**Background**

Household windows, mirrors and tiled walls are tiring to clean by hand, and dangerous from outside on upper floors. An appliance maker wants a window cleaning robot that holds itself on an upright pane, wipes it and finds its own way. The maker has its own moulding, metalworking, toolmaking and electronics assembly lines, and established suppliers of castings, textiles, rubber, motors and standard parts.

**Goals**

- Clean framed panes from 350 x 350 mm upward.
- Move and hold on dry or wet glass, with friction between cloth and glass from 0.3 to 0.7.
- Carry at least 40 ml of cleaning liquid and spray it to both sides, however the robot hangs.
- If the mains fail, stay on the glass for at least 15 minutes.
- Let the user pull off the cloths for washing without tools, with at most 70 N.
- Start and stop from the robot itself by one thumb, and show that it is on.
- Show no screws or air openings from the user's side.

**Constraints**

- Volume: 50,000 a year.
- Size: at most 320 mm long, to turn within the smallest pane; 160 mm wide, to be held in one hand; and 100 mm high, to pass behind shutters.
- Mass: at most 1.4 kg.
- Supply: an outside adapter of 24 V and 90 W, through a 4 mm cord.
- Safety rope: braided polyester, 5.5 mm, rated at 200 kg. Its anchorage in the robot must bear a 500 N jerk.
- Environment: 5 to 40 °C, spray, detergent and lint, indoors and outdoors in dry weather.
- Safety: IEC 60335-1, with no mains voltage in the robot.

The designer's answer:

**What the glass asks**

The robot must press itself on hard enough not to slide, yet not so hard that it can't wipe. I budget 1.2 kg, so the weight is 12 N. At a friction of 0.3, bare holding needs 12 / 0.3 = 40 N of suction force. At 0.7 the same cloth drags more than twice as much, so the suction has to be adjustable.

A tracked plate is the obvious layout, and it would reach the corners. At the size limit it might seal 140 x 300 mm, which gives 168 N at 4 kPa. The belts must then pull the cloth's drag and the weight. At a friction of 0.3 that works only if they carry at least 62 % of the force, so the share depends on how closely the seal's height is kept. The belts also run over wiped glass.

I choose two round pads that wipe and walk. One stands as a pivot while the other spins, then they swap. All the suction lands on cloth. The axes are 147 mm apart and the pads 144 mm across, which leaves 3 mm between them and makes the robot 291 mm long.

Each pad seals at about 60 mm radius, an area of 0.0113 m². At 4 kPa that is 45 N a pad. At a friction of 0.5, wiping takes 0.5 x 45.2 x 0.06 = 1.36 N m, and the disc's air seal adds an estimated 0.08 N m. The standing pad can hold 23 N sideways against the 12 N weight. The weight also twists the body about that pad, with up to 12 x 0.0735 = 0.88 N m. The spinning pad's reaction can work against this if it turns the right way.

On dry glass the controller lowers the suction to 2.8 kPa, and on slippery glass it should raise it to 5.5 kPa, which the fan can't yet hold at the same leakage. The discs' current tells it which.

**Turning a pad with 1.5 N m**

A motor standing over each disc, with a planetary gearbox about 25 mm long, would reach 20.5 + 25 + 51 = 96.5 mm, which leaves only 3.5 mm for its leads and the shell under the 100 mm limit. So the motors lie flat beside the central duct. The top of each 27.7 mm can is at 48.4 mm, just under the duct cover.

Each motor drives a two-start brass worm and a 40-tooth acetal wheel, then an 11-tooth bronze pinion and a 54-tooth acetal wheel. The ratio is 20 x 54 / 11 = 98. The motor gives 0.022 N m at 6,080 rpm. At an estimated 70 % efficiency, the disc gets 1.5 N m at 62 rpm. A single-start worm would halve the speed and lose more in friction. The price of two starts is that the worm doesn't lock, so the drivers brake the motors at rest.

The current limit of 1.1 A allows about 2.2 N m. The output teeth then carry 2.2 / 0.027 = 81 N. The worm's thrust, about 29 N, goes into a 695 ball bearing between a shoulder and a clip. The motor hangs on a steel plate that is free along the axis, so it doesn't fight that bearing.

The output shaft is stainless steel and runs in two sealed 688 bearings, one in the chassis and one in the duct cover. At 6 kPa the suction inside the disc's seal, about 51 mm in radius, draws the chassis toward each pad with 50 N. The shaft carries this, and the upper bearing passes it to the cover, whose ribs spread it to the screws.

**One fan, one duct**

Two fans would keep the pads independent but take twice the room and control. I use one radial fan in the middle, fed by a 24 mm wide duct from both discs. If one pad loses its seal, both lose suction and the robot drops onto its rope. Even on framed panes the controller must therefore stop the discs and back away as soon as the suction sags; how early it has to act must be tested before release, and it may sometimes turn back without need.

The impeller is 61.6 mm across, with blades to 59.4 mm. At 27,000 rpm the blade tips run at 84 m/s, so ρu² is 8.5 kPa, and about 47 % of that gives the 4 kPa. The shaft needs 0.014 N m, or 40 W, from a 50 W brushless motor. At 33,000 rpm the same share gives 6 kPa.

The battery case sets the smallest diameter. To hold 2.4 kPa the fan must run at 21,000 rpm, down to 12 V. The motor's unloaded limit there is 2,100 x 12 = 25,200 rpm. Blades only 50 mm across would need 25,000 rpm, which leaves nothing for load.

The air cools the motor and leaves through slots in the shell's neck, under the overhanging rim. A collar and a bulkhead keep this damp air from the boards.

**Water, rope and wires**

The tank fills the space between the duct, one flank and a gear pocket, and holds about 50 ml. Gravity can't feed a spray that hangs at any angle, so a felt mat lies across most of the tank and some edge of it stays wet. It feeds one mesh atomiser directly and the other by a wick cord in a silicone tube.

The rope's knot bears on an 18 mm steel washer inside the chassis. I design for 600 N, and three walls tie the seat and the chassis's side wall near it to the gear pocket.

All motors are fixed to the body, so no lead crosses a turning joint. Leads run over the duct cover to keyed plugs. The cord and the button's lead have loops, so the shell can be laid aside while still connected.

**Building 50,000 a year**

This volume pays for moulds, so the large pieces are injection moulded. ABS serves for chassis, shell, duct cover and tank. The chassis needs three slides, for two nozzles and the rope's hole. The shell is painted and the rim chrome plated. The fan housing is PC-ABS because it carries the warm motor, and the impeller is glass-filled nylon. Acetal suits the larger gears and the discs, which slide or flex. The worm and shaft are turned, the pinion is sintered and the motor plate stamped. Gasket, foam and felt are die cut.

Drives, tank, battery and knotted rope drop into the chassis from above. The duct cover closes them with eight screws, and its bearing seats alone locate it. Fan, board and plugs follow, then the shell with six screws from below. Seals, discs and clothed pad rings go on last. Each pad ring has 48 pointed teeth that find the disc's 12 pointed keys from any angle, and four hooks hold it.

**Against the brief**

- Smallest pane: met by geometry. From a pivot 72 mm off the frame the robot reaches 219 mm, and 278 mm are free.
- Size: met, at 291 x 144 x 86.5 mm over pads and panel, against 320 x 160 x 100 mm.
- Mass: not yet shown. The budget is 1.2 kg, or 1.25 kg with water, against 1.4 kg; the parts' masses must still be summed.
- Supply: too close to call. Fan 50 W, discs 2 x 17.3 W, spray 3 W and logic 1 W make 88.6 W of the adapter's 90 W, partly on estimates. When a disc draws more, the controller must take it from fan and spray. With both discs at their current limit, up to 2 x 26.4 W, that is about 18 W; whether the pads still grip then has to be tested before release.
- Friction from 0.3 to 0.7: not yet met at 0.3, and to be tested above it. At 0.3 and 5.5 kPa a pad holds 0.3 x 62 = 19 N against 12 N. At 0.5 and 4 kPa a disc needs 1.44 N m of its rated 1.5, and at 0.7 and 2.8 kPa it needs 1.41 N m. With the same leakage, though, 5.5 kPa would take 40 x (5.5 / 4)^1.5 = 64 W at the fan's shaft, more than its 50 W, so it can be held only where the pads seal better. At 4 kPa a pad grips with only 0.3 x 45.2 = 13.6 N, barely more than the weight. The adapter can't feed a stronger fan, so before release a closer-woven cloth, which the model below lacks, must cut the leakage until 50 W from the adapter, not at the shaft, holds 5.5 kPa; the weave has to be found by test, and may take up less dirt.
- Mains failure: the pack holds 8.9 Wh, and at an estimated 25 W it lasts about 20 minutes. Both pads then hold 54 x 0.3 = 16 N against 12 N. To be tested.
- Liquid: 40 ml met, with about 50 ml. Spraying at every angle, above all when nearly empty, is to be tested.
- Cloth removal: no tools needed. I estimate 55 N, to be tested.
- Thumb control: met by a lit 20 mm button with 0.9 mm travel and a 4 N switch.
- Hidden screws and openings: met by geometry. From a low angle the rim's edge alone would leave up to 4 mm of the exhaust slots in sight, so a skirt on each of its flanks hangs to 74 mm, 0.3 mm below the slots' lower ends. The suction must be measured with the skirts on, as the gap of about 3 mm that they leave over the shell may throttle the fan.
- Rope anchorage, 500 N: to be tested. I estimate 22 MPa in the walls at 600 N.
- Volume: the processes suit 50,000 a year.
- Environment and IEC 60335-1: to be tested. Only 24 V enters the robot.

Round pads leave about 33 mm unwiped at each corner, measured on the diagonal, and a narrow strip along the frame. The cloths are the only air filter, so some lint will reach the fan. The fan's noise also needs measuring.

design.py (build123d, millimetres) builds the pieces and their assembly, and ends with product, the parts list, where each made piece names the folder of its shop programs. Its other words: bodies: what moves as one, the first standing still; joins: how the copies of a body hold; joints: a tree, each at 0 in the pose drawn; holds_by: the pair that keeps a setting, or hand, or load; stops: copies that meet at the end of a range; couples: gears, screws, belts and cables; followers: pushed along until they touch; cables: drawn only; order: each copy with the way it comes from, and how far; show: about six seconds of the product at work; stands: false if it is held, hung or bolted down; mounted: what a wall, door or bench holds; in_place: wound, tied or threaded where it sits; yearly: how many are made in a year; spec: the ratings, loads, sizes and flows of such a product; drives: what moves each axis; tools: tool points with their payload. Part 1 of 3:

FILE: design.py
"""Twin-disc window cleaning robot: a fan holds it on the pane, and two geared cloth pads wipe and walk."""
import functools
import math

from build123d import *


# Outline: x runs from the cord end to the button end, and the glass is z = 0
DISC_X = 73.5  # each disc's axis from the middle
LOBE_R = 67
WAIST = 60.5  # half the width at the waist
WALL = 2
DRAFT = 0.6
ENDS = (180, 0)  # the cord end's drive is the button end's, turned half round

# Shell
SEAM_Z = 36
SHELL_LEAN = 2.5  # degrees, of the upright side
CREASE_END, CREASE_WAIST = 48.5, 60.5  # height of the crease between side and dome
CREASE_ROUND = 2.8
DECK_Z = 73.5  # flat top of the dome, under the panel
DECK_SCALE = (0.6, 0.47)  # its outline is the crease's, shrunk in x and y
DOME_FLANK, DOME_END = (0.24, 0.62), (0.26, 0.66)  # shoulder of the dome, as shares of its run and its rise
NECK = (-93, 91, 35.5)  # from x, to x, half width
NECK_WALL = 1.8
VENTS, VENT_PITCH, VENT_W, VENT_Z = 21, 5, 3, 74.3  # exhaust slots under the rim; those beyond the bulkhead let the buzzer's sound out
COLLAR_R, BULKHEAD_X = 26, 32.5  # collar and bulkhead lead the damp exhaust to the slots, past the boards
DECK_HOLE = (35.5, 69.8, 26)  # room for the button board and the fan's plug

# Panel, rim and button
CROWN_Z, CROWN_RX, CROWN_RY = 86.5, 420, 180  # top of the panel, and its radii along and across
PANEL = (-94, 86.5, 36.3)
RIM = (-97.5, 97.5, 40)
RIM_NOSE = 45  # length of the rim's end curve at the button
RIM_DEEP, RIM_LEDGE = 3.6, 2.6
RIM_SKIRT = (58, 74)  # half length and lower edge of the skirts that hide the exhaust slots; beyond them the rim's own edge hangs below the slots
PANEL_SCREWS = [(x, y) for x in (-73.5, 73.5) for y in (-9, 9)]
BUTTON_X, BUTTON_D = 59, 20
KEY_BOARD = (18, 39, 1.2)
KEY_BOARD_Z, KEY_SCREW_Y = 73.5, 15.5  # its top, and its screws
SWITCH_FREE_H, SWITCH_BODY, SWITCH_TRAVEL = 5, 3.5, 1.3
SWITCH_PRELOAD = 0.4  # it holds the button up, and takes up 0.3 of tolerance either way
SWITCH_H, BUTTON_TRAVEL = SWITCH_FREE_H - SWITCH_PRELOAD, round(SWITCH_TRAVEL - SWITCH_PRELOAD, 2)

# Cord and rope
CORD_D, CORD_Z = 4, 64.5
RELIEF_TIP, RELIEF_D, RELIEF_NECK, RELIEF_COLLAR = -123, 9, 6, 8.4
CORD_SLOT = (-111.5, 11, 5.2)  # middle and half axes of the recess
SADDLE_X, SADDLE_Z, CLAMP_SCREW_Y, CLAMP_T, CLAMP_GRIP = -95, 60, 8.5, 2.4, 5.2
ROPE_D, ROPE_Z = 5.5, 30.5
ANCHOR_X, ANCHOR_TOP, ANCHOR_TIE_T = -135.5, 42, 2.8  # seat of the knot's washer; a fall pulls about 600 N, which the walls bear with 22 MPa at most
ANCHOR_TIES = [((-138, 10), (-91, 24.3)), ((-138, -9.5), (-121.5, -19.5)), ((-127, -39.4), (-115, -39.4))]
ROPE_WASHER = (18, 6.4, 1.6)

# Chassis
FLOOR_Z, FLOOR_T = 18, 2.5
FLOOR_TOP = FLOOR_Z + FLOOR_T
BAND_LEAN, BAND_ROUND, BAND_T = 4, 4, 3.5
LIP_H = 2
INNER_WALL = 2.3  # gear pockets and duct
POCKET_R, WHEEL_POCKET_R = 28.6, 18
DUCT_W = 24
PORT_R = (31.6, 43)  # suction ports in the floor, about each disc's axis
SHELL_SCREWS = [(102, 48.5), (119, -32), (12, 50.8)]  # and the same turned half round
SHELL_POST_Z, SHELL_PILOT_TOP = 42, (55.5, 63)  # the pilot holes end under the dome, at the ends and at the waist
COVER_SCREWS = [(74, 46), (106, -27), (42, -23), (28, 51.5)]  # likewise
COVER_POST_Z = 32
BOSS_D, PILOT_D, CLEAR_D, WELL_D = 6.2, 2.3, 3.2, 6.2  # for thread-forming screws 2.9
SMALL_BOSS_D, SMALL_PILOT_D, SMALL_CLEAR_D = 4.8, 1.75, 2.5  # for thread-forming screws 2.2

# Drives: a worm stage, then a spur stage
PRESSURE, BACKLASH = 20, 0.12
WORM_MODULE, STARTS, WORM_WHEEL_TEETH = 0.8, 2, 40
WORM_PITCH_D, WORM_THREAD_L, WORM_ENDS = 6.8, 13, (-56, 8.5)  # its ends, from the middle of the thread
HELIX = math.degrees(math.asin(STARTS * WORM_MODULE / WORM_PITCH_D))
WORM_LEAD = STARTS * math.pi * WORM_MODULE / math.cos(math.radians(HELIX))
WORM_D, WORM_ROOT_D = WORM_PITCH_D + 2 * WORM_MODULE, WORM_PITCH_D - 2.5 * WORM_MODULE
WORM_ROOT_W = WORM_LEAD / STARTS / 2 - 2.5 * WORM_MODULE * math.tan(math.radians(PRESSURE)) + BACKLASH / 2
WORM_WHEEL_R = WORM_MODULE * WORM_WHEEL_TEETH / 2 / math.cos(math.radians(HELIX))
WORM_WHEEL_LEAD = 2 * math.pi * WORM_WHEEL_R / math.tan(math.radians(HELIX))
WORM_WHEEL_W, WORM_WHEEL_HUB_D, WORM_WHEEL_FLOOR = 6, 17, 1.5
MODULE, PINION_TEETH, WHEEL_TEETH, SHIFT = 1, 11, 54, 0.4  # the pinion is shifted outward, the output wheel inward
CENTRES = MODULE * (PINION_TEETH + WHEEL_TEETH) / 2
WHEEL_Z, WHEEL_RIM, WHEEL_HUB_D, WHEEL_HUB = (38.3, 46.3), 2.8, 15, (28.5, 40.5)
MOTOR_X, MOTOR_Y, MOTOR_Z = 45, 31, 34.5  # middle of the motor's front face
MOTOR_D, MOTOR_L, MOTOR_BOSS_D, MOTOR_SCREW = 27.7, 47, 10, 8  # can size 395
MOTOR_SHAFT_D, MOTOR_SHAFT_L = 2.3, 12
MOTOR_PLAY = 0.3  # round the can and along the plate, so that only the plate and the worm's bearing set the axis
PINION_TURN = math.asin((MOTOR_Y - WORM_PITCH_D / 2 - WORM_WHEEL_R) / CENTRES)
PINION_AT = (DISC_X + CENTRES * math.cos(PINION_TURN), CENTRES * math.sin(PINION_TURN))
PINION_Z, PINION_L, PINION_FLOAT = MOTOR_Z - WORM_WHEEL_W / 2, 15, 0.15
PINION_GRIP = 0.04  # the worm wheel's socket is so much tight all round
PIN_D, PIN_L, PIN_Z, PIN_BOSS_D, PINION_BORE = 4, 30, 21, 8.4, 4.03  # dowel pin ISO 8734
WORM_BORE, WORM_DRILL, WORM_BORE_L = MOTOR_SHAFT_D - 0.02, 2.2, 9  # the motor's shaft is pressed home on the bore's flat floor
WORM_X = MOTOR_X + MOTOR_SHAFT_L - WORM_BORE_L - WORM_ENDS[0]
PLATE_W, PLATE_T, PLATE_H, PLATE_R = 32, 1.5, 2 * (MOTOR_Z - FLOOR_TOP), 2
THRUST_BORE, THRUST_D, THRUST_W, THRUST_X, THRUST_LIP = 5, 13, 4, 85, 2  # bearing 695 takes the worm's thrust both ways
WORM_JOURNAL_D, WORM_SHOULDER = THRUST_BORE + 0.004, THRUST_X + THRUST_W - WORM_X  # k5
WORM_SHANK_D, WORM_COLLAR_D, WORM_COLLAR_T, WORM_NECK_D = THRUST_BORE - 0.1, 6.4, 1, WORM_ROOT_D - 0.1
WORM_CLIP, WHEEL_CLIP = (4, 9, 0.7), (7, 14, 0.9)  # E-clips DIN 6799: groove, outside, thickness
WORM_GROOVE_W, SHAFT_GROOVE_W = 0.8, 1
BEARING_BORE, BEARING_D, BEARING_W = 8, 16, 5  # 688
SEAT_R = BEARING_D / 2 - 0.04  # as moulded it is 0 to 0.16 tight; shoulders in chassis and cover trap both rings
BEARING_Z = (FLOOR_TOP, 43.4)
SHAFT_Z = (9.5, 48.2)
SHAFT_D, SHAFT_COLLAR_D, SHAFT_COLLAR_T, SHAFT_SEAT_FLATS = 10, 12, 2, 8.1
SHAFT_FLATS, SHAFT_FLATS_TOP, SHAFT_TAP, SHAFT_TAP_L = 5, 20.2, 3, 10
JOURNAL_D = BEARING_BORE + 0.005  # k5

# Discs and pads
PAD_R, PAD_H, CLOTH_T = 72, 15.5, 3
PAD_STEP_R, PAD_ROUND = 67.5, (3.5, 4.5)  # above the foam the cloth steps in to the ring
PAD_HOLE_R, HEM_R, ELASTIC_D = 31, 55.5, 2.5
FOAM_R, FOAM_T = (55, 68), 3
RING_Z = CLOTH_T + FOAM_T
RING_TEETH, RING_TOOTH_W, RING_TIP_R, RING_ROOT_R, RING_RIDGE_R = 48, 3.1, 44.1, 46, (50.9, 61)
RING_POINT, KEY_W, KEY_POINT = 2.7, 2.4, 2  # teeth and keys end in points, and turn the ring into mesh
RING_R = 1.01 * (PAD_STEP_R - CLOTH_T)  # it stretches the cloth by 1 %
DISC_R, DISC_TOP, SKIRT_R, HUB_D, VANES = 52.5, 15.5, 43.8, 12.6, 12
HOOKS, HOOK_W, HOOK_T, BARB, HOOK_WINDOW_R = 4, 9, 1.1, 0.7, 46.3
BARB_Z = RING_Z - 0.1 - BARB  # the barb holds on a 45 degree ramp: about 45 N on, 55 N off
SEAL_R, SEAL_T, SEAL_GROOVE = (46.5, 48.5), 1.4, 0.5  # the seal's foot
LIP_R, LIP_T, LIP_PRELOAD = 51.4, 0.8, 0.4

# Duct cover and fan
COVER_Z, COVER_T, GASKET_W, GASKET_T, GASKET_GROOVE = 49, 2.5, 2, 1.5, 0.3
GASKET_Z, GASKET_SQUEEZE = COVER_Z + GASKET_GROOVE - GASKET_T, 0.5
COVER_TOP = COVER_Z + COVER_T
INLET_R = 11
IMPELLER_R, BLADES, BLADE_T, BLADE_SWEEP = 30.8, 9, 1.4, 55
BALANCE_RIM = 1.8  # beyond the blades
SHROUD_Z, SHROUD_T, BLADE_SINK = 52.1, 1.4, 0.4
FAN_SEAT_Z, BACK_T = 59.7, 1.6
FAN_D, FAN_H, FAN_SHAFT_D, FAN_SCREW_R = 34, 20.5, 4, 8
FAN_HUB_D, FAN_HUB_L, FAN_HUB_BORE = 7, 5, FAN_SHAFT_D - 0.02
FAN_BASE_Z = FAN_SEAT_Z + FAN_H
HOUSING_R, SHOULDER_Z, BARREL_R, BARREL_SLOTS = 35, 66, 21.5, 8
FAN_LEAD_TURN, FAN_LEAD_SILL = 45, FAN_BASE_Z - 2.8  # the slot for the fan's leads; its high sill keeps them off the bell
EAR_R, EAR_Z, HOUSING_SINK = 40, 59.5, 0.5
FORK_AT, FORK_W, FORK_TOP = (27, 41), 4.4, 64  # holds the cord and the leads

NOZZLE_X, NOZZLE_Z, NOZZLE_D, NOZZLE_THROAT = -49, 28.6, 11.5, 3.6
NOZZLE_SEAT = 4.3  # the atomiser's seat, in from the seam
ATOMISER_D, ATOMISER_T, ATOMISER_BACK_D, ATOMISER_SQUEEZE = 16, 3, 10.6, 0.6
ATOMISER_IN = NOZZLE_SEAT + ATOMISER_T - ATOMISER_SQUEEZE  # its back, in from the seam
FEED_D, FEED_T, FEED_IN = 7.6, 4, 5.5  # felt pad on the back of each mesh
HOLDER_W, HOLDER_T, HOLDER_TOP = 21, 3.6, 38.4
HOLDER_IN = ATOMISER_IN + HOLDER_T  # its back, in from the seam
BARB_D, BARB_L, TUBE_D, TUBE_BORE, TUBE_BEND, WICK_CORD_D = 4.4, 5, 6, 4, 18, 2.5
TANK_WALL, TANK_X, TANK_PAD_T = 1.5, (-89, -7.5), 1.5  # it holds 50 ml
NOSE_W, NOSE_IN, NOSE_SEAT_D = 15.4, 7.5, 14  # the near atomiser sits in the tank's own wall
LID_TOP = COVER_Z - 1
TANK_TOP = LID_TOP - TANK_WALL
OUTLET, OUTLET_WELL_D, WICK_CORD_END = (-55, 40.5), TUBE_D + 2.6, NOZZLE_Z - 2.5
WICK_T, WICK_SQUEEZE, WICK_POSTS = 3, 0.5, [(-77, 46), (-20, 25), (-34, 44)]
WICK_Z = NOZZLE_Z - WICK_T / 2
FILLER, FILLER_D, TETHER_L, STUD_D = (-14.5, 49), 7, 17, 3

# Battery and main board
BATTERY, BATTERY_AT, BATTERY_PAD_T = (44, 25, 26), (32, -42), 3.5
BOARD_X, BOARD_W, BOARD_T, BOARD_Z, BOARD_CORNER = (36, 112), 67, 1.6, 55.5, 10
BOARD_SCREWS = [(41, 30), (41, -30), (97, 23), (97, -23)]
SENSOR_AT, SENSOR_H, SENSOR_SEAT_R, SENSOR_SEAL_Z = (40.5, -7.5), 3.5, 2.7, 51
BOARD_TOP = BOARD_Z + BOARD_T
JST = {  # series: pitch, width beyond the pins, thickness, pins to mouth, hole, plug outside the mouth
    "XH": (2.5, 4.9, 6.1, 9.2, 0.95, 2.4), "PH": (2, 3.9, 4.8, 6.25, 0.75, 2.4), "VH": (3.96, 3.9, 8.5, 0, 1.7, 7)}
SOCKETS = {  # series, poles, x, and the edge that it faces (1, -1) or the y at which it stands upright
    "Supply": ("XH", 4, 62.5, 1), "Battery": ("XH", 5, 72.5, -1), "Motor A": ("XH", 2, 60, -1), "Motor B": ("XH", 2, 76, 1),
    "Mist A": ("PH", 2, 50, -1), "Mist B": ("PH", 2, 50, 1), "Fan": ("VH", 3, 43.5, 19.5), "Button": ("PH", 4, 44, -18)}
KEY_PADS = [(BUTTON_X - 7, -11 + 2 * k) for k in range(4)]

WAIST_R = (DISC_X ** 2 + WAIST ** 2 - LOBE_R ** 2) / (2 * (LOBE_R - WAIST))
LOBE_TURN = math.atan2(WAIST + WAIST_R, -DISC_X)  # where a lobe runs into the waist
UP = (Align.CENTER, Align.CENTER, Align.MIN)
DOWN = (Align.CENTER, Align.CENTER, Align.MAX)


def tan(degrees):
    return math.tan(math.radians(degrees))


def both_ends(points):
    return [(s * x, s * y) for s in (-1, 1) for x, y in points]


def prism(outline, z0, z1, draft=DRAFT):
    """An outline drawn from height z0 to z1; it narrows by the draft on its way, or widens if that is negative."""
    way, solids = math.copysign(1, z1 - z0), []
    for face in outline.faces():
        solid = Solid.extrude(face.moved(Pos(0, 0, z0)), (0, 0, z1 - z0))
        sides = [f for f in solid.faces() if abs(f.normal_at().Z) < 0.5]
        solids.append(solid.draft(sides, Plane((0, 0, z0), z_dir=(0, 0, way)), draft) if draft else solid)
    return Compound(solids)


def turned(*profile):
    """The solid of revolution about z of a profile of (r, z) or (r, z, corner radius)."""
    with BuildPart() as solid:
        with BuildSketch(Plane.XZ) as section:
            Polygon(*[p[:2] for p in profile], align=None)
            for r, z, radius in (p for p in profile if len(p) == 3):
                fillet(section.vertices().sort_by_distance((r, z, 0))[0], radius)
        revolve(axis=Axis.Z)
    return solid.part


def pin(d, z0, z1, draft=DRAFT):
    """A round boss or core pin, d across at z0."""
    return turned((0, z0), (d / 2, z0), (d / 2 - abs(z1 - z0) * tan(draft), z1), (0, z1))


def hoop(r0, r1, z0, z1):
    """A round wall between two radii at z0, thinner by the draft at z1."""
    lean = abs(z1 - z0) * tan(DRAFT)
    return turned((r0, z0), (r1, z0), (r1 - lean, z1), (r0 + lean, z1))


def rib(x0, x1, y0, y1, z0, z1, draft=DRAFT):
    """A drafted block with its root at z0."""
    return prism(Face.make_rect(abs(x1 - x0), abs(y1 - y0)).moved(Pos((x0 + x1) / 2, (y0 + y1) / 2)), z0, z1, draft)


def notch(d, z, top, length):
    """A slot along x, round about height z and open toward top."""
    way, lean = math.copysign(1, top - z), abs(top - z) * tan(1)
    with BuildPart() as slot:
        with BuildSketch(Plane.YZ):
            with BuildLine():
                ThreePointArc((-d / 2, z), (0, z - way * d / 2), (d / 2, z))
                Polyline((d / 2, z), (d / 2 + lean, top), (-d / 2 - lean, top), (-d / 2, z))
            make_face()
        extrude(amount=length / 2, both=True)
    return slot.part


def peanut(inset=0.0):
    """The body's outline at the seam: two lobes and a hollow arc on each flank."""
    r = LOBE_R - inset
    x, y = DISC_X + r * math.cos(LOBE_TURN), r * math.sin(LOBE_TURN)
    with BuildSketch() as plan:
        with BuildLine():
            for s in (1, -1):
                ThreePointArc((s * x, -s * y), (s * (DISC_X + r), 0), (s * x, s * y))
                ThreePointArc((s * x, s * y), (0, s * (WAIST - inset)), (-s * x, s * y))
        make_face()
    return plan.sketch


def oblong(x0, x1, half, inset=0.0):
    with BuildSketch() as plan:
        with Locations(((x0 + x1) / 2, 0)):
            SlotOverall(x1 - x0 - 2 * inset, 2 * (half - inset))
    return plan.sketch


def nozzle_place(side):
    """On the seam's outline at a nozzle, on the flank y > 0 or y < 0, with its own y pointing inward."""
    turn = math.asin(NOZZLE_X / WAIST_R)
    y = WAIST + WAIST_R * (1 - math.cos(turn))
    return Pos(NOZZLE_X, side * y) * Rot(0, 0, side * math.degrees(turn) + 90 * (1 + side))


def on_nozzle(side):
    """On a nozzle's axis at the seam's outline, with z pointing inward."""
    return nozzle_place(side) * Pos(0, 0, NOZZLE_Z) * Rot(-90, 0, 0)


def stations(lobe=8, flank=4):
    """Points round the seam, each with its outward normal."""
    quarter = [(Vector(DISC_X, 0) + (n := Vector(math.cos(a), math.sin(a))) * LOBE_R, n) for a in (LOBE_TURN * k / lobe for k in range(lobe))]
    quarter += [(Vector(0, WAIST + WAIST_R) - (n := Vector(-math.sin(a), math.cos(a))) * WAIST_R, n) for a in ((LOBE_TURN - math.pi / 2) * (1 - k / flank) for k in range(flank + 1))]
    half = quarter + [(Vector(-p.X, p.Y), Vector(-n.X, n.Y)) for p, n in quarter[-2:0:-1]]
    return half + [(-p, -n) for p, n in half]


def shell_profile(p, n):
    """The shell's section above the seam at p: side, rounded crease and dome, each as an edge, a parabola with three poles."""
    high = CREASE_END + (CREASE_WAIST - CREASE_END) * (1 + math.cos(math.pi * p.X / (DISC_X + LOBE_R))) / 2
    foot = p + Vector(0, 0, SEAM_Z)
    crease = p - n * ((high - SEAM_Z) * tan(SHELL_LEAN)) + Vector(0, 0, high)
    deck = Vector(crease.X * DECK_SCALE[0], crease.Y * DECK_SCALE[1], DECK_Z)
    run, rise = (a + (b - a) * n.X ** 2 for a, b in zip(DOME_FLANK, DOME_END))
    shoulder = crease + Vector((deck - crease).X * run, (deck - crease).Y * run, (DECK_Z - high) * rise)
    below, above = (crease + (q - crease).normalized() * CREASE_ROUND for q in (foot, shoulder))
    return [Edge.make_bezier(*poles) for poles in ((foot, (foot + below) / 2, below), (below, crease, above), (above, shoulder, deck))]


def loop(points):
    return Edge.make_spline(points, periodic=True, parameters=list(range(len(points) + 1)))


@functools.cache
def dome(inset=0.0):
    """The shell's outer body, or what lies inset below its skin; that reaches past the seam."""
    sections = [shell_profile(p, n) for p, n in stations()]
    rings = []
    for zone, shares in enumerate(((0,), (0, 0.25, 0.5, 0.75), [k / 7 for k in range(8)])):
        for share in shares:
            skin = [s[zone] @ share for s in sections]
            rings.append([q - (skin[(i + 1) % len(skin)] - skin[i - 1]).cross(sections[i][zone] % share).normalized() * inset for i, q in enumerate(skin)])
    for end, z in ((0, SEAM_Z - inset / 2), (-1, DECK_Z - inset)):
        rings[end] = [Vector(q.X, q.Y, z) for q in rings[end]]
    wires = [Wire([loop(ring)]) for ring in rings]
    faces = [f for zone in (wires[:2], wires[1:6], wires[5:]) for f in Shell.make_loft(zone).faces()]
    return Solid(Shell([*faces, Face(wires[0]), Face(wires[-1])])).fix()


def crown_z(x, y, depth=0.0):
    """Height of the panel's top, or of the face that lies depth under it."""
    return CROWN_Z - CROWN_RX + math.sqrt((CROWN_RX - CROWN_RY + math.sqrt((CROWN_RY - depth) ** 2 - y * y)) ** 2 - x * x)


@functools.cache
def crown(depth=0.0, half=70):
    """All that lies under that face."""
    hub = Axis((0, 0, CROWN_Z - CROWN_RX), (0, 1, 0))
    with BuildPart() as arch:
        with BuildSketch(Plane.YZ):
            with BuildLine():
                edge = Spline(*[(y, crown_z(0, y, depth)) for y in range(-half, half + 1, 20)])
                Polyline(edge @ 1, (half, 0), (-half, 0), edge @ 0)
            make_face()
        revolve(axis=hub, revolution_arc=44)
    return arch.part.rotate(hub, -22)


def on_crown(outline, inset, depth, nose=None):
    """A closed curve round an oblong outline, depth under the panel's top; nose: the length of its front curve."""
    x0, x1, half = outline[0] + inset, outline[1] - inset, outline[2] - inset
    nose = nose - inset if nose else half
    arc = [math.pi * k / 12 for k in range(13)]
    side = [x1 - nose + (x0 + half - x1 + nose) * k / 11 for k in range(1, 11)]
    front = [(x1 - nose + nose * math.sin(a), -half * math.cos(a)) for a in arc]
    back = [(x0 + half - half * math.sin(a), half * math.cos(a)) for a in arc]
    plan = front + [(x, half) for x in side] + back + [(x, -half) for x in side[::-1]]
    return loop([Vector(x, y, crown_z(x, y, depth)) for x, y in plan])


def make_shell():
    with BuildPart() as inside:
        with Locations(*both_ends(SHELL_SCREWS)):
            add(pin(BOSS_D, SHELL_POST_Z, DECK_Z, -DRAFT))
        add(rib(SADDLE_X - 1, SADDLE_X + 1, -CLAMP_SCREW_Y, CLAMP_SCREW_Y, SADDLE_Z, DECK_Z, -DRAFT))
        with Locations((SADDLE_X, -CLAMP_SCREW_Y), (SADDLE_X, CLAMP_SCREW_Y)):
            add(pin(SMALL_BOSS_D, SADDLE_Z, DECK_Z, -DRAFT))
        with Locations((SADDLE_X, 0)):
            add(notch(CLAMP_GRIP, CORD_Z, SADDLE_Z - 1, 4), mode=Mode.SUBTRACT)
        with Locations(nozzle_place(-1)), GridLocations(HOLDER_W - 5, 0, 2, 1):  # these hold the far atomiser down
            add(rib(-0.5, 0.5, 0, HOLDER_IN - 0.8, HOLDER_TOP + 0.1, DECK_Z, -DRAFT))
        add(rib(ANCHOR_X + 0.4, ANCHOR_X + ROPE_WASHER[2], -4, 4, ROPE_Z + ROPE_WASHER[0] / 2 + 0.2, DECK_Z, -DRAFT))  # keeps the rope's washer in its cradle
        add(hoop(COLLAR_R - 0.5, COLLAR_R + 1.6, DECK_Z, SHOULDER_Z + 0.2))
        add(notch(6, SHOULDER_Z, SHOULDER_Z - 1, 6).moved(Rot(0, 0, FAN_LEAD_TURN) * Pos(COLLAR_R, 0)), mode=Mode.SUBTRACT)  # for the fan's lead
        add(dome(WALL / 2), mode=Mode.INTERSECT)
    with BuildPart() as neck:
        add(prism(oblong(*NECK), SHOULDER_Z, CROWN_Z, 1))
        add(prism(oblong(*NECK, NECK_WALL + 0.4), SHOULDER_Z, CROWN_Z, -DRAFT), mode=Mode.SUBTRACT)
        add(crown(RIM_DEEP), mode=Mode.INTERSECT)
        add(rib(BULKHEAD_X - 0.7, BULKHEAD_X + 0.7, 2 - NECK[2], NECK[2] - 2, DECK_Z - 1, CROWN_Z) & crown(WALL + 0.2))
        with GridLocations(VENT_PITCH, 0, VENTS, 1):
            add(rib(-VENT_W / 2, VENT_W / 2, -RIM[2], RIM[2], VENT_Z, CROWN_Z, -1), mode=Mode.SUBTRACT)
    with BuildPart() as holes:
        with BuildSketch(Plane.XY.offset(SHOULDER_Z)):
            with Locations(((DECK_HOLE[0] + DECK_HOLE[1]) / 2, 0)):
                RectangleRounded(DECK_HOLE[1] - DECK_HOLE[0], 2 * DECK_HOLE[2], 6)
            with Locations(*PANEL_SCREWS):
                Circle(SMALL_CLEAR_D / 2)
        extrude(amount=VENT_Z - SHOULDER_Z)
        add(pin(2 * COLLAR_R, SHOULDER_Z, VENT_Z))
        with BuildSketch(Plane.XY.offset(CREASE_END)):
            with Locations((CORD_SLOT[0], 0)):
                Ellipse(*CORD_SLOT[1:])
        extrude(amount=DECK_Z - CREASE_END)
        for x, y in both_ends(SHELL_SCREWS):
            with Locations((x, y)):
                add(pin(PILOT_D + 0.1, SHELL_POST_Z, SHELL_PILOT_TOP[abs(x) < DISC_X]))
        with Locations((SADDLE_X, -CLAMP_SCREW_Y), (SADDLE_X, CLAMP_SCREW_Y)):
            add(pin(SMALL_PILOT_D + 0.05, SADDLE_Z, SADDLE_Z + 8.5))
    with BuildPart() as shell:
        add(dome())
        add(neck.part)
        add(dome(WALL), mode=Mode.SUBTRACT)
        add(inside.part)
        add(holes.part, mode=Mode.SUBTRACT)
    return shell.part


def make_rim():
    """The bright frame: a bevel that widens at the button end, a ledge for the panel, and a skirt on each flank."""
    section = [on_crown(RIM, 0, RIM_DEEP, RIM_NOSE), on_crown(RIM, 0.15, RIM_DEEP - 1.3, RIM_NOSE), on_crown(RIM, 0.9, RIM_DEEP - 2.1, RIM_NOSE),
               on_crown(PANEL, -0.8, 0), on_crown(PANEL, -0.25, 0), on_crown(PANEL, -0.15, WALL), on_crown(PANEL, RIM_LEDGE, WALL), on_crown(PANEL, RIM_LEDGE + 0.1, RIM_DEEP)]
    with BuildPart() as rim:
        add(Solid(Shell([Face.make_surface_from_curves(a, b) for a, b in zip(section, section[1:] + section[:1])])).fix())
        for s in (-1, 1):
            add(rib(-RIM_SKIRT[0], RIM_SKIRT[0], s * (RIM[2] - 2.1), s * (RIM[2] - 0.7), CROWN_Z, RIM_SKIRT[1]) & crown(RIM_DEEP - 0.5))
    return rim.part


def make_panel():
    key_screws = [(BUTTON_X, -KEY_SCREW_Y), (BUTTON_X, KEY_SCREW_Y)]
    with BuildPart() as panel:
        add(prism(oblong(*PANEL), DECK_Z - 2, CROWN_Z + 1))
        add(crown(WALL), mode=Mode.SUBTRACT)
        with Locations(*PANEL_SCREWS, *key_screws):
            add(pin(SMALL_BOSS_D - 0.2, DECK_Z, CROWN_Z, -DRAFT))
        add(crown(), mode=Mode.INTERSECT)
        for x, y in PANEL_SCREWS + key_screws:
            with Locations((x, y)):
                add(pin(SMALL_PILOT_D + 0.05, DECK_Z, crown_z(x, y, 1.2)), mode=Mode.SUBTRACT)
        with Locations((BUTTON_X, 0)):
            add(pin(BUTTON_D + 0.3, DECK_Z, CROWN_Z, -DRAFT), mode=Mode.SUBTRACT)
    return panel.part


def make_button():
    """Flush with the panel; its ears slide on the two bosses of the button board."""
    with BuildSketch() as ears:
        with Locations((BUTTON_X, 0)):
            Circle(BUTTON_D / 2 + 1.5)
            SlotCenterToCenter(2 * KEY_SCREW_Y, 8.4, rotation=90)
            with GridLocations(0, 2 * KEY_SCREW_Y, 1, 2):
                Circle(SMALL_BOSS_D / 2 + 0.2, mode=Mode.SUBTRACT)
    with BuildPart() as button:
        add(prism(ears.sketch, DECK_Z, CROWN_Z, 0))
        add(crown(WALL), mode=Mode.INTERSECT)
        with Locations((BUTTON_X, 0)):
            add(pin(BUTTON_D + 0.2, DECK_Z, CROWN_Z))
        add(crown(WALL + 1.2), mode=Mode.SUBTRACT)
        add(crown(), mode=Mode.INTERSECT)
        add(pin(BUTTON_D - 3, DECK_Z, CROWN_Z).moved(Pos(BUTTON_X, 0)) & crown(1.6), mode=Mode.SUBTRACT)
        with Locations((BUTTON_X, 0)):
            add(pin(2.6, KEY_BOARD_Z + SWITCH_H, crown_z(BUTTON_X, 0, 1), -1))
    return button.part


def make_relief():
    """Along z, which points into the robot from the sleeve's tip; a collar on each side of the saddle stops push and pull."""
    saddle, bore, neck, collar = SADDLE_X - RELIEF_TIP, CORD_D / 2, RELIEF_NECK / 2, RELIEF_COLLAR / 2
    with BuildPart() as relief:
        add(turned((bore, 0), (RELIEF_D / 2 - 0.3, 0, 0.8), (RELIEF_D / 2, 19.5), (collar - 0.3, saddle - 1.3), (neck, saddle - 1.3), (neck, saddle + 1.3),
                   (collar, saddle + 1.3), (collar, saddle + 3.3), (bore, saddle + 3.3)))
    return relief.part


def cloth_profile(inset, edge=0.0):
    """(r, z) from the pad's opening round the foam and the ring to the hem, inset under the cloth's face."""
    low, high = PAD_ROUND
    step = RING_Z + CLOTH_T - inset
    ends = [(PAD_HOLE_R, inset, edge), (HEM_R, PAD_H - inset, edge)] if edge else [(PAD_HOLE_R, inset), (HEM_R, PAD_H - inset)]
    return [ends[0], (PAD_R - inset, inset, low - inset), (PAD_R - inset, step, low - inset), (PAD_STEP_R - inset, step, 0.5 + inset), (PAD_STEP_R - inset, PAD_H - inset, high - inset), ends[1]]


def make_cloth():
    with BuildPart() as cloth:
        add(turned(*cloth_profile(0), *cloth_profile(CLOTH_T, CLOTH_T - 0.1)[::-1]))
    return cloth.part


def band():
    """The chassis's outer body."""
    with BuildPart() as body:
        add(prism(peanut(), SEAM_Z, FLOOR_Z, BAND_LEAN))
        fillet(body.edges().group_by(Axis.Z)[0], BAND_ROUND)
    return body.part


def box2d(x0, x1, y0, y1):
    return Face.make_rect(abs(x1 - x0), abs(y1 - y0)).moved(Pos((x0 + x1) / 2, (y0 + y1) / 2))


def gear_room(grow=0.0):
    """Plan of the pocket for one drive's two wheels, its worm and the motor's screws."""
    with BuildSketch() as plan:
        with Locations((DISC_X, 0)):
            Circle(POCKET_R + grow)
        with Locations(PINION_AT):
            Circle(WHEEL_POCKET_R + grow)
        add(box2d(MOTOR_X + 1, WORM_X + WORM_ENDS[1] + 1.5 + grow, MOTOR_Y - 11, MOTOR_Y + 7 + grow))
        add(box2d(MOTOR_X + 1, MOTOR_X + 9 + grow, MOTOR_Y - 13.5, MOTOR_Y + 13.5 + grow))
    return plan.sketch


def duct(grow=0.0):
    """Plan of the suction duct between the two gear pockets."""
    with BuildSketch() as plan:
        Rectangle(2 * DISC_X, DUCT_W + 2 * grow)
        with GridLocations(2 * DISC_X, 0, 2, 1):
            Circle(POCKET_R + INNER_WALL - grow, mode=Mode.SUBTRACT)
        fillet(plan.vertices(), 1)
    return plan.sketch


def rope_anchor(root):
    """The washer's seat on the band, and walls that lead its pull straight into those of the gear pocket."""
    r = LOBE_R - WALL - 0.3
    with BuildSketch() as plan:
        add(box2d(-DISC_X - LOBE_R, ANCHOR_X, -ROPE_WASHER[0] / 2 - 1, ROPE_WASHER[0] / 2 + 1))
        for start, end in ANCHOR_TIES:
            SlotCenterPoint((Vector(start) + Vector(end)) / 2, end, ANCHOR_TIE_T)
    with BuildPart() as anchor:
        add(prism(plan.sketch, root, COVER_Z))
        with Locations((-DISC_X, 0)):
            add(turned((0, root), (r, root), (r, SEAM_Z), (r - 0.4, ANCHOR_TOP), (r - 10, COVER_Z), (0, COVER_Z)), mode=Mode.INTERSECT)
    return anchor.part


def make_chassis():
    root, edge = FLOOR_TOP - 0.1, PLATE_W / 2 + 0.05
    slot = THRUST_D / 2 - (MOTOR_Z - root) * tan(DRAFT)
    with BuildSketch() as plan:
        Rectangle(2 * MOTOR_X + 6, DUCT_W + 2 * INNER_WALL)
        with PolarLocations(0, 2):
            add(gear_room(INNER_WALL))
            add(box2d(MOTOR_X - INNER_WALL, MOTOR_X + PLATE_T + INNER_WALL, MOTOR_Y - edge - INNER_WALL, MOTOR_Y + edge + INNER_WALL))
    with BuildSketch() as pocket:
        add(gear_room())
        add(box2d(MOTOR_X - MOTOR_PLAY, MOTOR_X + PLATE_T + MOTOR_PLAY, MOTOR_Y - edge, MOTOR_Y + edge))  # slot for the motor plate
        add(box2d(MOTOR_X - 4, MOTOR_X + 1.2, MOTOR_Y - MOTOR_D / 2 - MOTOR_PLAY, MOTOR_Y + MOTOR_D / 2 + MOTOR_PLAY))
    with BuildSketch() as pedestal:
        add(box2d(THRUST_X - THRUST_LIP, THRUST_X + THRUST_W + THRUST_LIP, MOTOR_Y - slot - INNER_WALL, MOTOR_Y + 8))
        with Locations(PINION_AT):
            Circle(WHEEL_POCKET_R, mode=Mode.SUBTRACT)
    with BuildPart() as inside:
        add(prism(plan.sketch, root, COVER_Z))
        add(prism(duct(), root, COVER_Z, -DRAFT), mode=Mode.SUBTRACT)
        add(rib(-DISC_X, DISC_X, -DUCT_W / 2 - 3, DUCT_W / 2 + 3, GASKET_Z + GASKET_SQUEEZE, COVER_TOP, -DRAFT), mode=Mode.SUBTRACT)  # the duct's walls end lower, under the gasket
        with PolarLocations(0, 2):
            add(prism(pocket.sketch, root, COVER_Z, -DRAFT), mode=Mode.SUBTRACT)
            add(prism(pedestal.sketch, root, WHEEL_Z[0] - 0.8))
            add(rib(THRUST_X + 0.05, THRUST_X + THRUST_W - 0.05, MOTOR_Y - slot, MOTOR_Y + slot, root, COVER_Z, -DRAFT), mode=Mode.SUBTRACT)  # seat of the worm's bearing
            add(rib(THRUST_X - 0.5, THRUST_X + THRUST_W + 0.5, MOTOR_Y - 1, MOTOR_Y + 1, root, MOTOR_Z - THRUST_D / 2))
            add(notch(WORM_CLIP[1] + 1.4, MOTOR_Z, COVER_Z + 1, THRUST_W + 2 * THRUST_LIP + 1).moved(Pos(THRUST_X + THRUST_W / 2, MOTOR_Y)), mode=Mode.SUBTRACT)
            add(rib(7, 9, MOTOR_Y - 12, MOTOR_Y + 12, root, MOTOR_Z - 9) - notch(MOTOR_D + 2 * MOTOR_PLAY, MOTOR_Z, COVER_Z, 20).moved(Pos(8, MOTOR_Y)))  # cradle
            top, seat = BEARING_Z[0] + BEARING_W, SEAT_R
            add(turned((seat, root), (seat + 2.4, root), (seat + 2.3, top), (seat + 0.4, top), (seat, top - 0.4)).moved(Pos(DISC_X, 0)))
            top, seat = PINION_Z - WORM_WHEEL_FLOOR - PINION_FLOAT, PIN_D / 2 - 0.03
            add(turned((0, root), (PIN_BOSS_D / 2 + 0.1, root), (PIN_BOSS_D / 2, top), (seat + 0.4, top), (seat, top - 0.4), (seat, PIN_Z), (0, PIN_Z)).moved(Pos(*PINION_AT)))
        with Locations(*both_ends(COVER_SCREWS)):
            add(pin(BOSS_D + 0.25, root, COVER_POST_Z))
            add(pin(PILOT_D + 0.1, COVER_POST_Z, FLOOR_TOP + 0.5), mode=Mode.SUBTRACT)
        with Locations(*both_ends(SHELL_SCREWS)):
            add(pin(WELL_D + 3.9, root, SHELL_POST_Z))
        with Locations(BATTERY_AT):
            long, wide = BATTERY[0] / 2 + 0.2, BATTERY[1] / 2 + 0.2
            for x0, x1, y0, y1 in ((long, long + 1.6, -8, 8), (-long - 1.6, -long, -8, 8), (-18, 0, wide, wide + 1.6), (-12, -10.4, -wide - 4, -wide), (8, 9.6, -wide - 6, -wide)):
                add(rib(x0, x1, y0, y1, root, FLOOR_TOP + 10))
        add(rib(TANK_X[0] - 1.7, TANK_X[0] - 0.1, 38, 54, root, FLOOR_TOP + 10))
        add(rope_anchor(root))
        add(rib(ANCHOR_X - 1, ANCHOR_X + ROPE_WASHER[2], -6, 6, root, ROPE_Z - 6) - notch(ROPE_WASHER[0], ROPE_Z, COVER_Z, 8).moved(Pos(ANCHOR_X, 0)))  # the washer's cradle
        with Locations(nozzle_place(-1), nozzle_place(1)):  # seat for the atomiser, and slots for its holder or the tank's ears
            side, back = HOLDER_W / 2 + 0.1, HOLDER_IN - 0.05
            add(rib(-side - 1, side + 1, 2.6, NOZZLE_SEAT + 0.08, root, SEAM_Z + LIP_H - 0.3))
            for s in (-1, 1):
                add(rib(s * side, s * (side + 1.8), 2.8, back + 1.8, root, SEAM_Z - 0.5))
                add(rib(s * (side - 2.6), s * (side + 1.8), back, back + 1.8, root, SEAM_Z - 0.5))
    with BuildPart() as room:
        add(prism(peanut(BAND_T), SEAM_Z + LIP_H, FLOOR_TOP, DRAFT))
        fillet(room.edges().group_by(Axis.Z)[0], 1.5)
    with BuildSketch() as port:
        with Locations((DISC_X, 0)):
            Circle(PORT_R[1])
            Circle(PORT_R[0], mode=Mode.SUBTRACT)
        Rectangle(2 * DISC_X, DUCT_W - 1.4, mode=Mode.INTERSECT)
        fillet(port.vertices(), 1.5)
        with Locations((DISC_X, 0)):
            Circle(BEARING_D / 2 - 1.2)
    with BuildPart() as chassis:
        add(band())
        add(prism(peanut(WALL + 0.15), SEAM_Z, SEAM_Z + LIP_H, SHELL_LEAN + 1))
        add(room.part, mode=Mode.SUBTRACT)
        add(inside.part)
        with PolarLocations(0, 2):
            add(prism(port.sketch, FLOOR_Z, FLOOR_TOP + 0.01, 0), mode=Mode.SUBTRACT)
            add(hoop(SEAL_R[0] - 0.1, SEAL_R[1] + 0.1, FLOOR_Z, FLOOR_Z + SEAL_GROOVE).moved(Pos(DISC_X, 0)), mode=Mode.SUBTRACT)
        with Locations(*both_ends(SHELL_SCREWS)):
            add(pin(WELL_D + 0.4, FLOOR_Z, SHELL_POST_Z - WALL), mode=Mode.SUBTRACT)
            add(pin(CLEAR_D, SHELL_POST_Z - WALL, SHELL_POST_Z, 0), mode=Mode.SUBTRACT)
        with Locations(FILLER):
            add(pin(FILLER_D + 2 * TANK_WALL + 0.2, FLOOR_Z, FLOOR_TOP + 0.01, 0), mode=Mode.SUBTRACT)
            add(pin(STUD_D, FLOOR_Z, FLOOR_TOP + 0.01, 0).moved(Pos(TETHER_L, 0)), mode=Mode.SUBTRACT)
        add(chassis_bores(), mode=Mode.SUBTRACT)
    return chassis.part


def chassis_bores():
    """The two nozzle cones and the rope's hole."""
    cone = turned((0, -0.5), (NOZZLE_D / 2 + 1.2, -0.5), (NOZZLE_THROAT / 2 + 0.3, NOZZLE_SEAT - 0.9), (NOZZLE_THROAT / 2, NOZZLE_SEAT + 0.3), (0, NOZZLE_SEAT + 0.3))
    rope = pin(ROPE_D + 0.9, -DISC_X - LOBE_R - 1, ANCHOR_X + 0.5).rotate(Axis.Y, 90).moved(Pos(0, 0, ROPE_Z))
    return [cone.moved(on_nozzle(side)) for side in (-1, 1)] + [rope]


def make_cover():
    """The seats of the two drives place it, by wide lead-ins; its wells only sit on the chassis's posts, with play round the screws."""
    half = [(39, -44), (39, -34), (108, -34), (114, -24), (114, -10), (124.5, 0), (124.5, 21), (116.5, 41), (85, 41), (80, 52), (68, 52), (64, 47.3), (38, 47.3), (34, 57.3), (22, 57.3), (18, 44)]
    with BuildSketch() as plan:
        Polygon(*both_ends(half), align=None)
        fillet(plan.vertices(), 3)
    seat, shoulder, boss = SEAT_R, BEARING_Z[1] + BEARING_W, PIN_BOSS_D / 2
    bore, low, end = PIN_D / 2 + 0.05, PINION_Z + PINION_L + PINION_FLOAT, PIN_Z + PIN_L + 0.2
    with BuildPart() as stiffener:  # on both faces; it carries the pad's thrust out to the screws
        add(hoop(seat - 1, seat + 0.6, COVER_TOP, COVER_TOP + 2))
        for z0, z1 in ((COVER_Z, WHEEL_Z[1] + 0.6), (COVER_TOP, COVER_TOP + 2)):
            add(hoop(POCKET_R - 2.2, POCKET_R - 0.6, z0, z1))
            with PolarLocations(0, 8):
                add(rib(seat + 0.3, POCKET_R - 1.4, -0.8, 0.8, z0, z1))
        with PolarLocations(0, 8):
            add(rib(seat + 1, POCKET_R - 7, -0.7, 0.7, COVER_Z, COVER_Z - 5))  # these dip into the output wheel's cup
    with BuildPart() as cover:
        add(prism(plan.sketch, COVER_Z, COVER_TOP, 1))
        add(prism(duct(GASKET_W + 0.1) - duct(-0.1), COVER_Z, COVER_Z + GASKET_GROOVE, 0), mode=Mode.SUBTRACT)
        with PolarLocations(0, 2):
            add(turned((seat + 2.2, COVER_Z), (seat + 2.1, BEARING_Z[1]), (seat + 0.8, BEARING_Z[1]), (seat, BEARING_Z[1] + 1), (seat, shoulder), (seat - 1.2, shoulder), (seat - 1.2, COVER_Z)).moved(Pos(DISC_X, 0)))
            add(rib(THRUST_X + 1, THRUST_X + THRUST_W - 1, MOTOR_Y - 4.5, MOTOR_Y + 4.5, COVER_Z, MOTOR_Z + THRUST_D / 2))  # closes the worm bearing's seat
            add(stiffener.part.moved(Pos(DISC_X, 0)))
            add([pin(2 * boss, COVER_Z, low).moved(Pos(*PINION_AT)), pin(2 * boss - 1, COVER_TOP, end + 1.8).moved(Pos(*PINION_AT))])
            add(turned((0, low), (bore + 0.6, low), (bore, low + 0.8), (bore, end), (0, end)).moved(Pos(*PINION_AT)), mode=Mode.SUBTRACT)
            add(rib(MOTOR_X - 0.5, MOTOR_X + PLATE_T + 0.5, MOTOR_Y - 9, MOTOR_Y + 9, COVER_Z, FLOOR_TOP + PLATE_H))  # holds the motor plate down
            add(rib(7, 9, MOTOR_Y - 5, MOTOR_Y + 5, COVER_Z, MOTOR_Z + MOTOR_D / 2 + MOTOR_PLAY))
        with Locations(*both_ends(COVER_SCREWS)):
            add(pin(WELL_D + 3.4, COVER_Z, COVER_POST_Z))
            add(pin(WELL_D + 0.7, COVER_TOP, COVER_POST_Z + WALL), mode=Mode.SUBTRACT)
            add(pin(CLEAR_D + 0.5, COVER_POST_Z, COVER_POST_Z + WALL, 0), mode=Mode.SUBTRACT)
        with Locations(FORK_AT), GridLocations(0, FORK_W + 1.6, 1, 2):
            add(rib(-3, 3, -0.8, 0.8, COVER_TOP, FORK_TOP))
        add(turned((0, COVER_Z), (INLET_R, COVER_Z), (INLET_R, SHROUD_Z - 1.8), (INLET_R + 1.8, SHROUD_Z - 1.8), (INLET_R + 1.9, COVER_TOP), (0, COVER_TOP)), mode=Mode.SUBTRACT)
        add(hoop(HOUSING_R - WALL - 0.1, HOUSING_R + 0.1, COVER_TOP, COVER_TOP - HOUSING_SINK), mode=Mode.SUBTRACT)
        with PolarLocations(EAR_R, 4, 45):
            add(pin(BOSS_D + 0.2, COVER_TOP, EAR_Z))
            add(pin(PILOT_D + 0.1, EAR_Z, COVER_TOP - 0.5), mode=Mode.SUBTRACT)
        with Locations(*BOARD_SCREWS):
            add(pin(SMALL_BOSS_D, COVER_TOP, BOARD_Z))
            add(pin(SMALL_PILOT_D + 0.05, BOARD_Z, COVER_Z + 1), mode=Mode.SUBTRACT)
        with Locations(SENSOR_AT):  # pressure tapping, whose seat squeezes O-ring 3 x 1.5 onto the sensor's port by 20 %
            floor = SENSOR_SEAL_Z - 0.75
            add(turned((0, COVER_Z), (1.8, COVER_Z), (1.8, floor), (SENSOR_SEAT_R, floor, 0.5), (SENSOR_SEAT_R, COVER_TOP - 0.2), (SENSOR_SEAT_R + 0.2, COVER_TOP), (0, COVER_TOP)), mode=Mode.SUBTRACT)
    return cover.part


def make_gasket():
    with BuildPart() as gasket:
        extrude(duct(GASKET_W) - duct(), GASKET_T)
    return gasket.part


def foam_pad(t):
    with BuildPart() as pad:
        with BuildSketch():
            RectangleRounded(22, 12, 2)
        extrude(amount=t)
    return pad.part


def make_battery_pad():
    return foam_pad(BATTERY_PAD_T)


def make_tank_pad():
    return foam_pad(TANK_PAD_T)


def make_clamp():
    with BuildPart() as clamp:
        with BuildSketch(Plane.XY.offset(SADDLE_Z - CLAMP_T)):
            SlotCenterToCenter(2 * CLAMP_SCREW_Y, 5.6, rotation=90)
            with GridLocations(0, 2 * CLAMP_SCREW_Y, 1, 2):
                Circle(SMALL_CLEAR_D / 2, mode=Mode.SUBTRACT)
        extrude(amount=CLAMP_T)
        add(rib(-1, 1, 0.15 - CLAMP_GRIP / 2, CLAMP_GRIP / 2 - 0.15, SADDLE_Z, CORD_Z - 1.6) - notch(CLAMP_GRIP, CORD_Z, DECK_Z, 4))
    return clamp.part


def make_motor_plate():
    with BuildPart() as plate:
        with BuildSketch():
            RectangleRounded(PLATE_W, PLATE_H, PLATE_R)
            Circle(MOTOR_BOSS_D / 2 + 0.05, mode=Mode.SUBTRACT)
            with GridLocations(2 * MOTOR_SCREW, 0, 2, 1):
                Circle(1.4, mode=Mode.SUBTRACT)
        extrude(amount=PLATE_T)
    return plate.part


def make_worm():
    """Two starts, right-handed; z = 0 is the middle of its thread. Its bearing slides on over the shank."""
    (z0, z1), neck, land, r, journal = WORM_ENDS, WORM_NECK_D / 2, WORM_THREAD_L / 2, WORM_D / 2, WORM_JOURNAL_D / 2
    bore, drill, shank, deep = WORM_BORE / 2, WORM_DRILL / 2, WORM_SHANK_D / 2, z0 + WORM_BORE_L
    clip, collar = WORM_SHOULDER - THRUST_W, WORM_SHOULDER + WORM_COLLAR_T
    flare = (r + 0.2 - WORM_ROOT_D / 2) * tan(PRESSURE) + WORM_ROOT_W / 2
    with BuildPart() as groove:
        with BuildLine() as turn:
            Helix(WORM_LEAD, WORM_LEAD, WORM_PITCH_D / 2)
        with BuildSketch(Plane.XZ):
            Polygon((WORM_ROOT_D / 2, -WORM_ROOT_W / 2), (r + 0.2, -flare), (r + 0.2, flare), (WORM_ROOT_D / 2, WORM_ROOT_W / 2), align=None)
        sweep(path=turn.line, is_frenet=True)
    with BuildPart() as worm:
        add(turned((0, deep), (drill, deep), (drill, deep - 0.5), (bore, deep - 0.5), (bore, z0 + 0.3), (bore + 0.3, z0), (shank - 0.2, z0), (shank, z0 + 0.2),
                   (shank, clip - WORM_GROOVE_W), (WORM_CLIP[0] / 2, clip - WORM_GROOVE_W), (WORM_CLIP[0] / 2, clip), (journal, clip), (journal, WORM_SHOULDER),
                   (WORM_COLLAR_D / 2, WORM_SHOULDER), (WORM_COLLAR_D / 2, collar), (neck, collar), (neck, neck - r - land), (r, -land), (r, land),
                   (neck, land + r - neck), (neck, z1), (0, z1)).rotate(Axis.Z, 100))
        for k in range(-2, 2):
            for start in range(STARTS):
                add(groove.part.moved(Pos(0, 0, k * WORM_LEAD) * Rot(0, 0, 360 * start / STARTS)), mode=Mode.SUBTRACT)
    return worm.part


def gear_outline(module, teeth, shift=0.0, helix=0.0, thinner=BACKLASH / 2):
    """Involute teeth with round roots, the first one on +x."""
    angle, pitch = math.atan(tan(PRESSURE) / math.cos(math.radians(helix))), module * teeth / 2 / math.cos(math.radians(helix))
    base, root, tip = pitch * math.cos(angle), pitch + module * (shift - 1.25), pitch + module * (shift + 1)
    involute = lambda a: math.tan(a) - a
    half = lambda r: (math.pi / 2 + 2 * shift * tan(PRESSURE)) / teeth - thinner / (2 * pitch) + involute(angle) - involute(math.acos(base / r))
    at = lambda r, a: Vector(r * math.cos(a), r * math.sin(a))
    foot, edges = max(base, root + 0.25 * module), []
    radii = [foot + (tip - foot) * share for share in (0, 0.1, 0.35, 0.65, 1)]
    for k in range(teeth):
        a, b = (2 * math.pi * j / teeth for j in (k, k + 1))
        rise, fall = [at(r, a - half(r)) for r in radii], [at(r, a + half(r)) for r in radii[::-1]]
        flanks = [rise[:3], rise[2:], fall[:3], fall[2:]] if teeth < 20 else [rise[::2], fall[::2]]
        edges += [*(Edge.make_three_point_arc(*points) for points in flanks), Edge.make_line(rise[-1], fall[0]),
                  Edge.make_three_point_arc(fall[-1], at(root, (a + b) / 2), at(foot, b - half(foot)))]
    return Wire(edges)

def make_worm_wheel(teeth=True):
    """Helical, right-handed; z = 0 is the middle of its rim. The pinion is pressed into its toothed socket."""
    w, rim, hub, tip = WORM_WHEEL_W / 2, WORM_WHEEL_R - 3.2, WORM_WHEEL_HUB_D / 2, MODULE * (PINION_TEETH / 2 + SHIFT + 1)
    with BuildPart() as core:
        add(turned((hub, 1.3), (rim, 1.3), (rim + 0.1, w + 0.1), (hub - 0.1, w + 0.1)))
        mirror(about=Plane.XY)
    with BuildPart() as wheel:
        if teeth:
            outline = gear_outline(WORM_MODULE, WORM_WHEEL_TEETH, helix=HELIX)
            add(Solid.make_loft([outline.moved(Pos(0, 0, z) * Rot(0, 0, 360 * z / WORM_WHEEL_LEAD)) for z in (-w, 0, w)]))
        else:
            add([pin(2 * (WORM_WHEEL_R + WORM_MODULE) + 0.08, 0, z) for z in (-w, w)])
        add(core.part, mode=Mode.SUBTRACT)
        add(pin(2 * hub - 2, -w, -w - WORM_WHEEL_FLOOR))
        add(prism(Face(gear_outline(MODULE, PINION_TEETH, SHIFT - PINION_GRIP / MODULE, thinner=BACKLASH / 2 + PINION_GRIP)), -w, w, 0), mode=Mode.SUBTRACT)
        add(turned((0, w), (tip + 0.3, w), (tip - 2.6, w - 1), (0, w - 1)), mode=Mode.SUBTRACT)
        add(pin(PIN_D + 0.4, -w, -w - WORM_WHEEL_FLOOR, 0), mode=Mode.SUBTRACT)
    return wheel.part


def make_pinion(bore=PINION_BORE):
    """Sintered and soaked in oil, it is its own bearing on the hardened pin; at 2.2 N m on the disc its teeth bear 30 MPa."""
    with BuildPart() as pinion:
        extrude(Face(gear_outline(MODULE, PINION_TEETH, SHIFT)), PINION_L, dir=(0, 0, 1))
        add(turned((0, 0), (bore / 2 + 0.25, 0), (bore / 2, 0.25), (bore / 2, PINION_L), (0, PINION_L)), mode=Mode.SUBTRACT)
    return pinion.part


def make_output_wheel():
    """A cup above the worm wheel; the lower ends of its teeth are chamfered to find the pinion's."""
    (low, high), (z0, z1), r = WHEEL_HUB, WHEEL_Z, MODULE * (WHEEL_TEETH / 2 - SHIFT)
    line = math.degrees(PINION_TURN)
    phase = line + (180 + (line + 180) * PINION_TEETH) / WHEEL_TEETH
    with BuildSketch() as bore:
        Circle(SHAFT_D / 2 - 0.025)
        Rectangle(SHAFT_SEAT_FLATS - 0.05, SHAFT_D, mode=Mode.INTERSECT)
    with BuildPart() as wheel:
        add(prism(Face(gear_outline(MODULE, WHEEL_TEETH, -SHIFT)).rotate(Axis.Z, phase), z0, z1, 0))
        add(turned((r - 0.5, z0), (r + 2, z0), (r + 2, z0 + 1.2)), mode=Mode.SUBTRACT)
        cup = r - 1.25 * MODULE - WHEEL_RIM
        add(turned((0, high), (cup, high, 1), (cup + 0.1, z1), (0, z1)), mode=Mode.SUBTRACT)
        add(turned((0, low), (WHEEL_HUB_D / 2, low), (WHEEL_HUB_D / 2 + 0.1, z0 - 0.8), (WHEEL_HUB_D / 2 + 0.9, z0), (0, z0)))
        add(prism(bore.sketch, low, high, 0), mode=Mode.SUBTRACT)
        add(turned((0, low), (SHAFT_D / 2 + 0.3, low), (SHAFT_SEAT_FLATS / 2 - 0.1, low + 0.7), (0, low + 0.7)), mode=Mode.SUBTRACT)
    return wheel.part


def shaft_profile(journal=JOURNAL_D):
    """(r, z) up the output shaft: journal for bearing 688, shoulder, collar, wheel seat, second journal."""
    (z0, z1), r, seat, collar = SHAFT_Z, journal / 2, SHAFT_D / 2, SHAFT_COLLAR_D / 2
    step, under = BEARING_Z[0] + BEARING_W, WHEEL_HUB[0] - SHAFT_COLLAR_T
    return [(r - 0.4, z0), (r, z0 + 0.4), (r, step), (seat, step), (seat, under), (collar, under), (collar, WHEEL_HUB[0]), (seat, WHEEL_HUB[0]),
            (seat, BEARING_Z[1] - 0.3), (seat - 0.3, BEARING_Z[1]), (r, BEARING_Z[1]), (r, z1 - 0.4), (r - 0.4, z1)]


def make_shaft():
    with BuildPart() as shaft:
        add(turned((0, SHAFT_Z[0]), *shaft_profile(), (0, SHAFT_Z[1])))
        for s in (-1, 1):  # at 2.2 N m the flats press on the acetal hubs with 34 MPa at most
            add(rib(s * SHAFT_FLATS / 2, s * SHAFT_D, -SHAFT_D, SHAFT_D, SHAFT_Z[0], SHAFT_FLATS_TOP, 0), mode=Mode.SUBTRACT)
            add(rib(s * SHAFT_SEAT_FLATS / 2, s * SHAFT_D, -SHAFT_D, SHAFT_D, WHEEL_HUB[0], SHAFT_Z[1], 0), mode=Mode.SUBTRACT)
        add(washer(SHAFT_COLLAR_D, WHEEL_CLIP[0], SHAFT_GROOVE_W).moved(Pos(0, 0, WHEEL_HUB[1])), mode=Mode.SUBTRACT)
        tap = SHAFT_Z[0] + SHAFT_TAP_L
        add(turned((0, SHAFT_Z[0]), (SHAFT_TAP / 2, SHAFT_Z[0]), (SHAFT_TAP / 2, tap), (1.25, tap), (1.25, tap + 1.5), (0, tap + 2.25)), mode=Mode.SUBTRACT)
    return shaft.part


def gable(r0, r1, width, foot, tip, point):
    """A radial tooth that stands on height foot and ends in a rounded ridge."""
    way = math.copysign(1, tip - foot)
    eaves, half = tip - way * point, width / 2 - (abs(tip - foot) - point) * tan(DRAFT)
    with BuildPart() as tooth:
        with BuildSketch(Plane.YZ.offset(r0)) as section:
            Polygon((-width / 2, foot), (width / 2, foot), (half, eaves), (0, tip), (-half, eaves), align=None)
            fillet(section.vertices().sort_by_distance((0, tip, 0))[0], 0.25)
        extrude(amount=r1 - r0, dir=(1, 0, 0))
    return tooth.part


def make_disc():
    """Hub, vanes and a flange on which the seal's lip runs; keys drive the pad ring, and four hooks hold it."""
    under, low, inner = DISC_TOP - WALL, RING_Z + 0.5, SKIRT_R - WALL
    with BuildSketch() as socket:
        Circle(BEARING_BORE / 2 - 0.025)
        Rectangle(SHAFT_FLATS - 0.05, SHAFT_D, mode=Mode.INTERSECT)
    tip, root = RING_TIP_R + BARB, SKIRT_R - HOOK_T
    with BuildPart() as hook:
        add(turned((root, under), (root + 0.1, RING_Z - 2.4), (SKIRT_R - 0.1, RING_Z - 2.4), (tip, BARB_Z - 0.3), (tip, BARB_Z), (SKIRT_R - 0.1, BARB_Z + tip - SKIRT_R + 0.1), (SKIRT_R, under)))
        add(rib(0, DISC_R, -HOOK_W / 2, HOOK_W / 2, under, 0), mode=Mode.INTERSECT)
    with BuildPart() as key:
        add(gable(inner + 1, RING_ROOT_R, KEY_W, under, low, KEY_POINT))
        add(turned((0, under), (RING_ROOT_R - 0.3, under), (RING_ROOT_R - 0.4, low + KEY_POINT), (SKIRT_R - 0.6, low), (0, low)), mode=Mode.INTERSECT)
    with BuildPart() as disc:
        add(turned((inner, DISC_TOP), (DISC_R - 0.5, DISC_TOP), (DISC_R, DISC_TOP - 0.5), (DISC_R, under), (SKIRT_R, under), (SKIRT_R - 0.1, low + 0.5), (SKIRT_R - 0.5, low), (inner + 0.12, low)))
        add(hoop(25, 27.2, DISC_TOP, low + 1))
        add(pin(2 * 26, DISC_TOP, under))  # web that ties the vanes to the hub, inside the suction port
        with PolarLocations(0, VANES, 180 / VANES):
            add(rib(HUB_D / 2 - 1, inner + 1, -1.3, 1.3, DISC_TOP, low + 1))
            add(key.part)
        with PolarLocations(0, HOOKS):
            add(rib(inner - 2, DISC_R, -HOOK_W / 2 - 1.4, HOOK_W / 2 + 1.4, under, 0, -DRAFT), mode=Mode.SUBTRACT)
            add(hook.part)
            add(hoop(SKIRT_R, HOOK_WINDOW_R, under, DISC_TOP) & rib(0, DISC_R, -HOOK_W / 2 - 0.3, HOOK_W / 2 + 0.3, under, DISC_TOP + 1, -1), mode=Mode.SUBTRACT)
        add([pin(HUB_D, DISC_TOP, z) for z in (SHAFT_Z[0] - WALL, SHAFT_FLATS_TOP - 0.3)])
        add(prism(socket.sketch, SHAFT_Z[0], SHAFT_FLATS_TOP, 0), mode=Mode.SUBTRACT)
        add(prism(socket.sketch, SHAFT_FLATS_TOP - 1.1, SHAFT_FLATS_TOP, -25), mode=Mode.SUBTRACT)
        add(pin(SHAFT_TAP + 0.3, SHAFT_Z[0] - WALL, SHAFT_Z[0], 0), mode=Mode.SUBTRACT)
    return disc.part
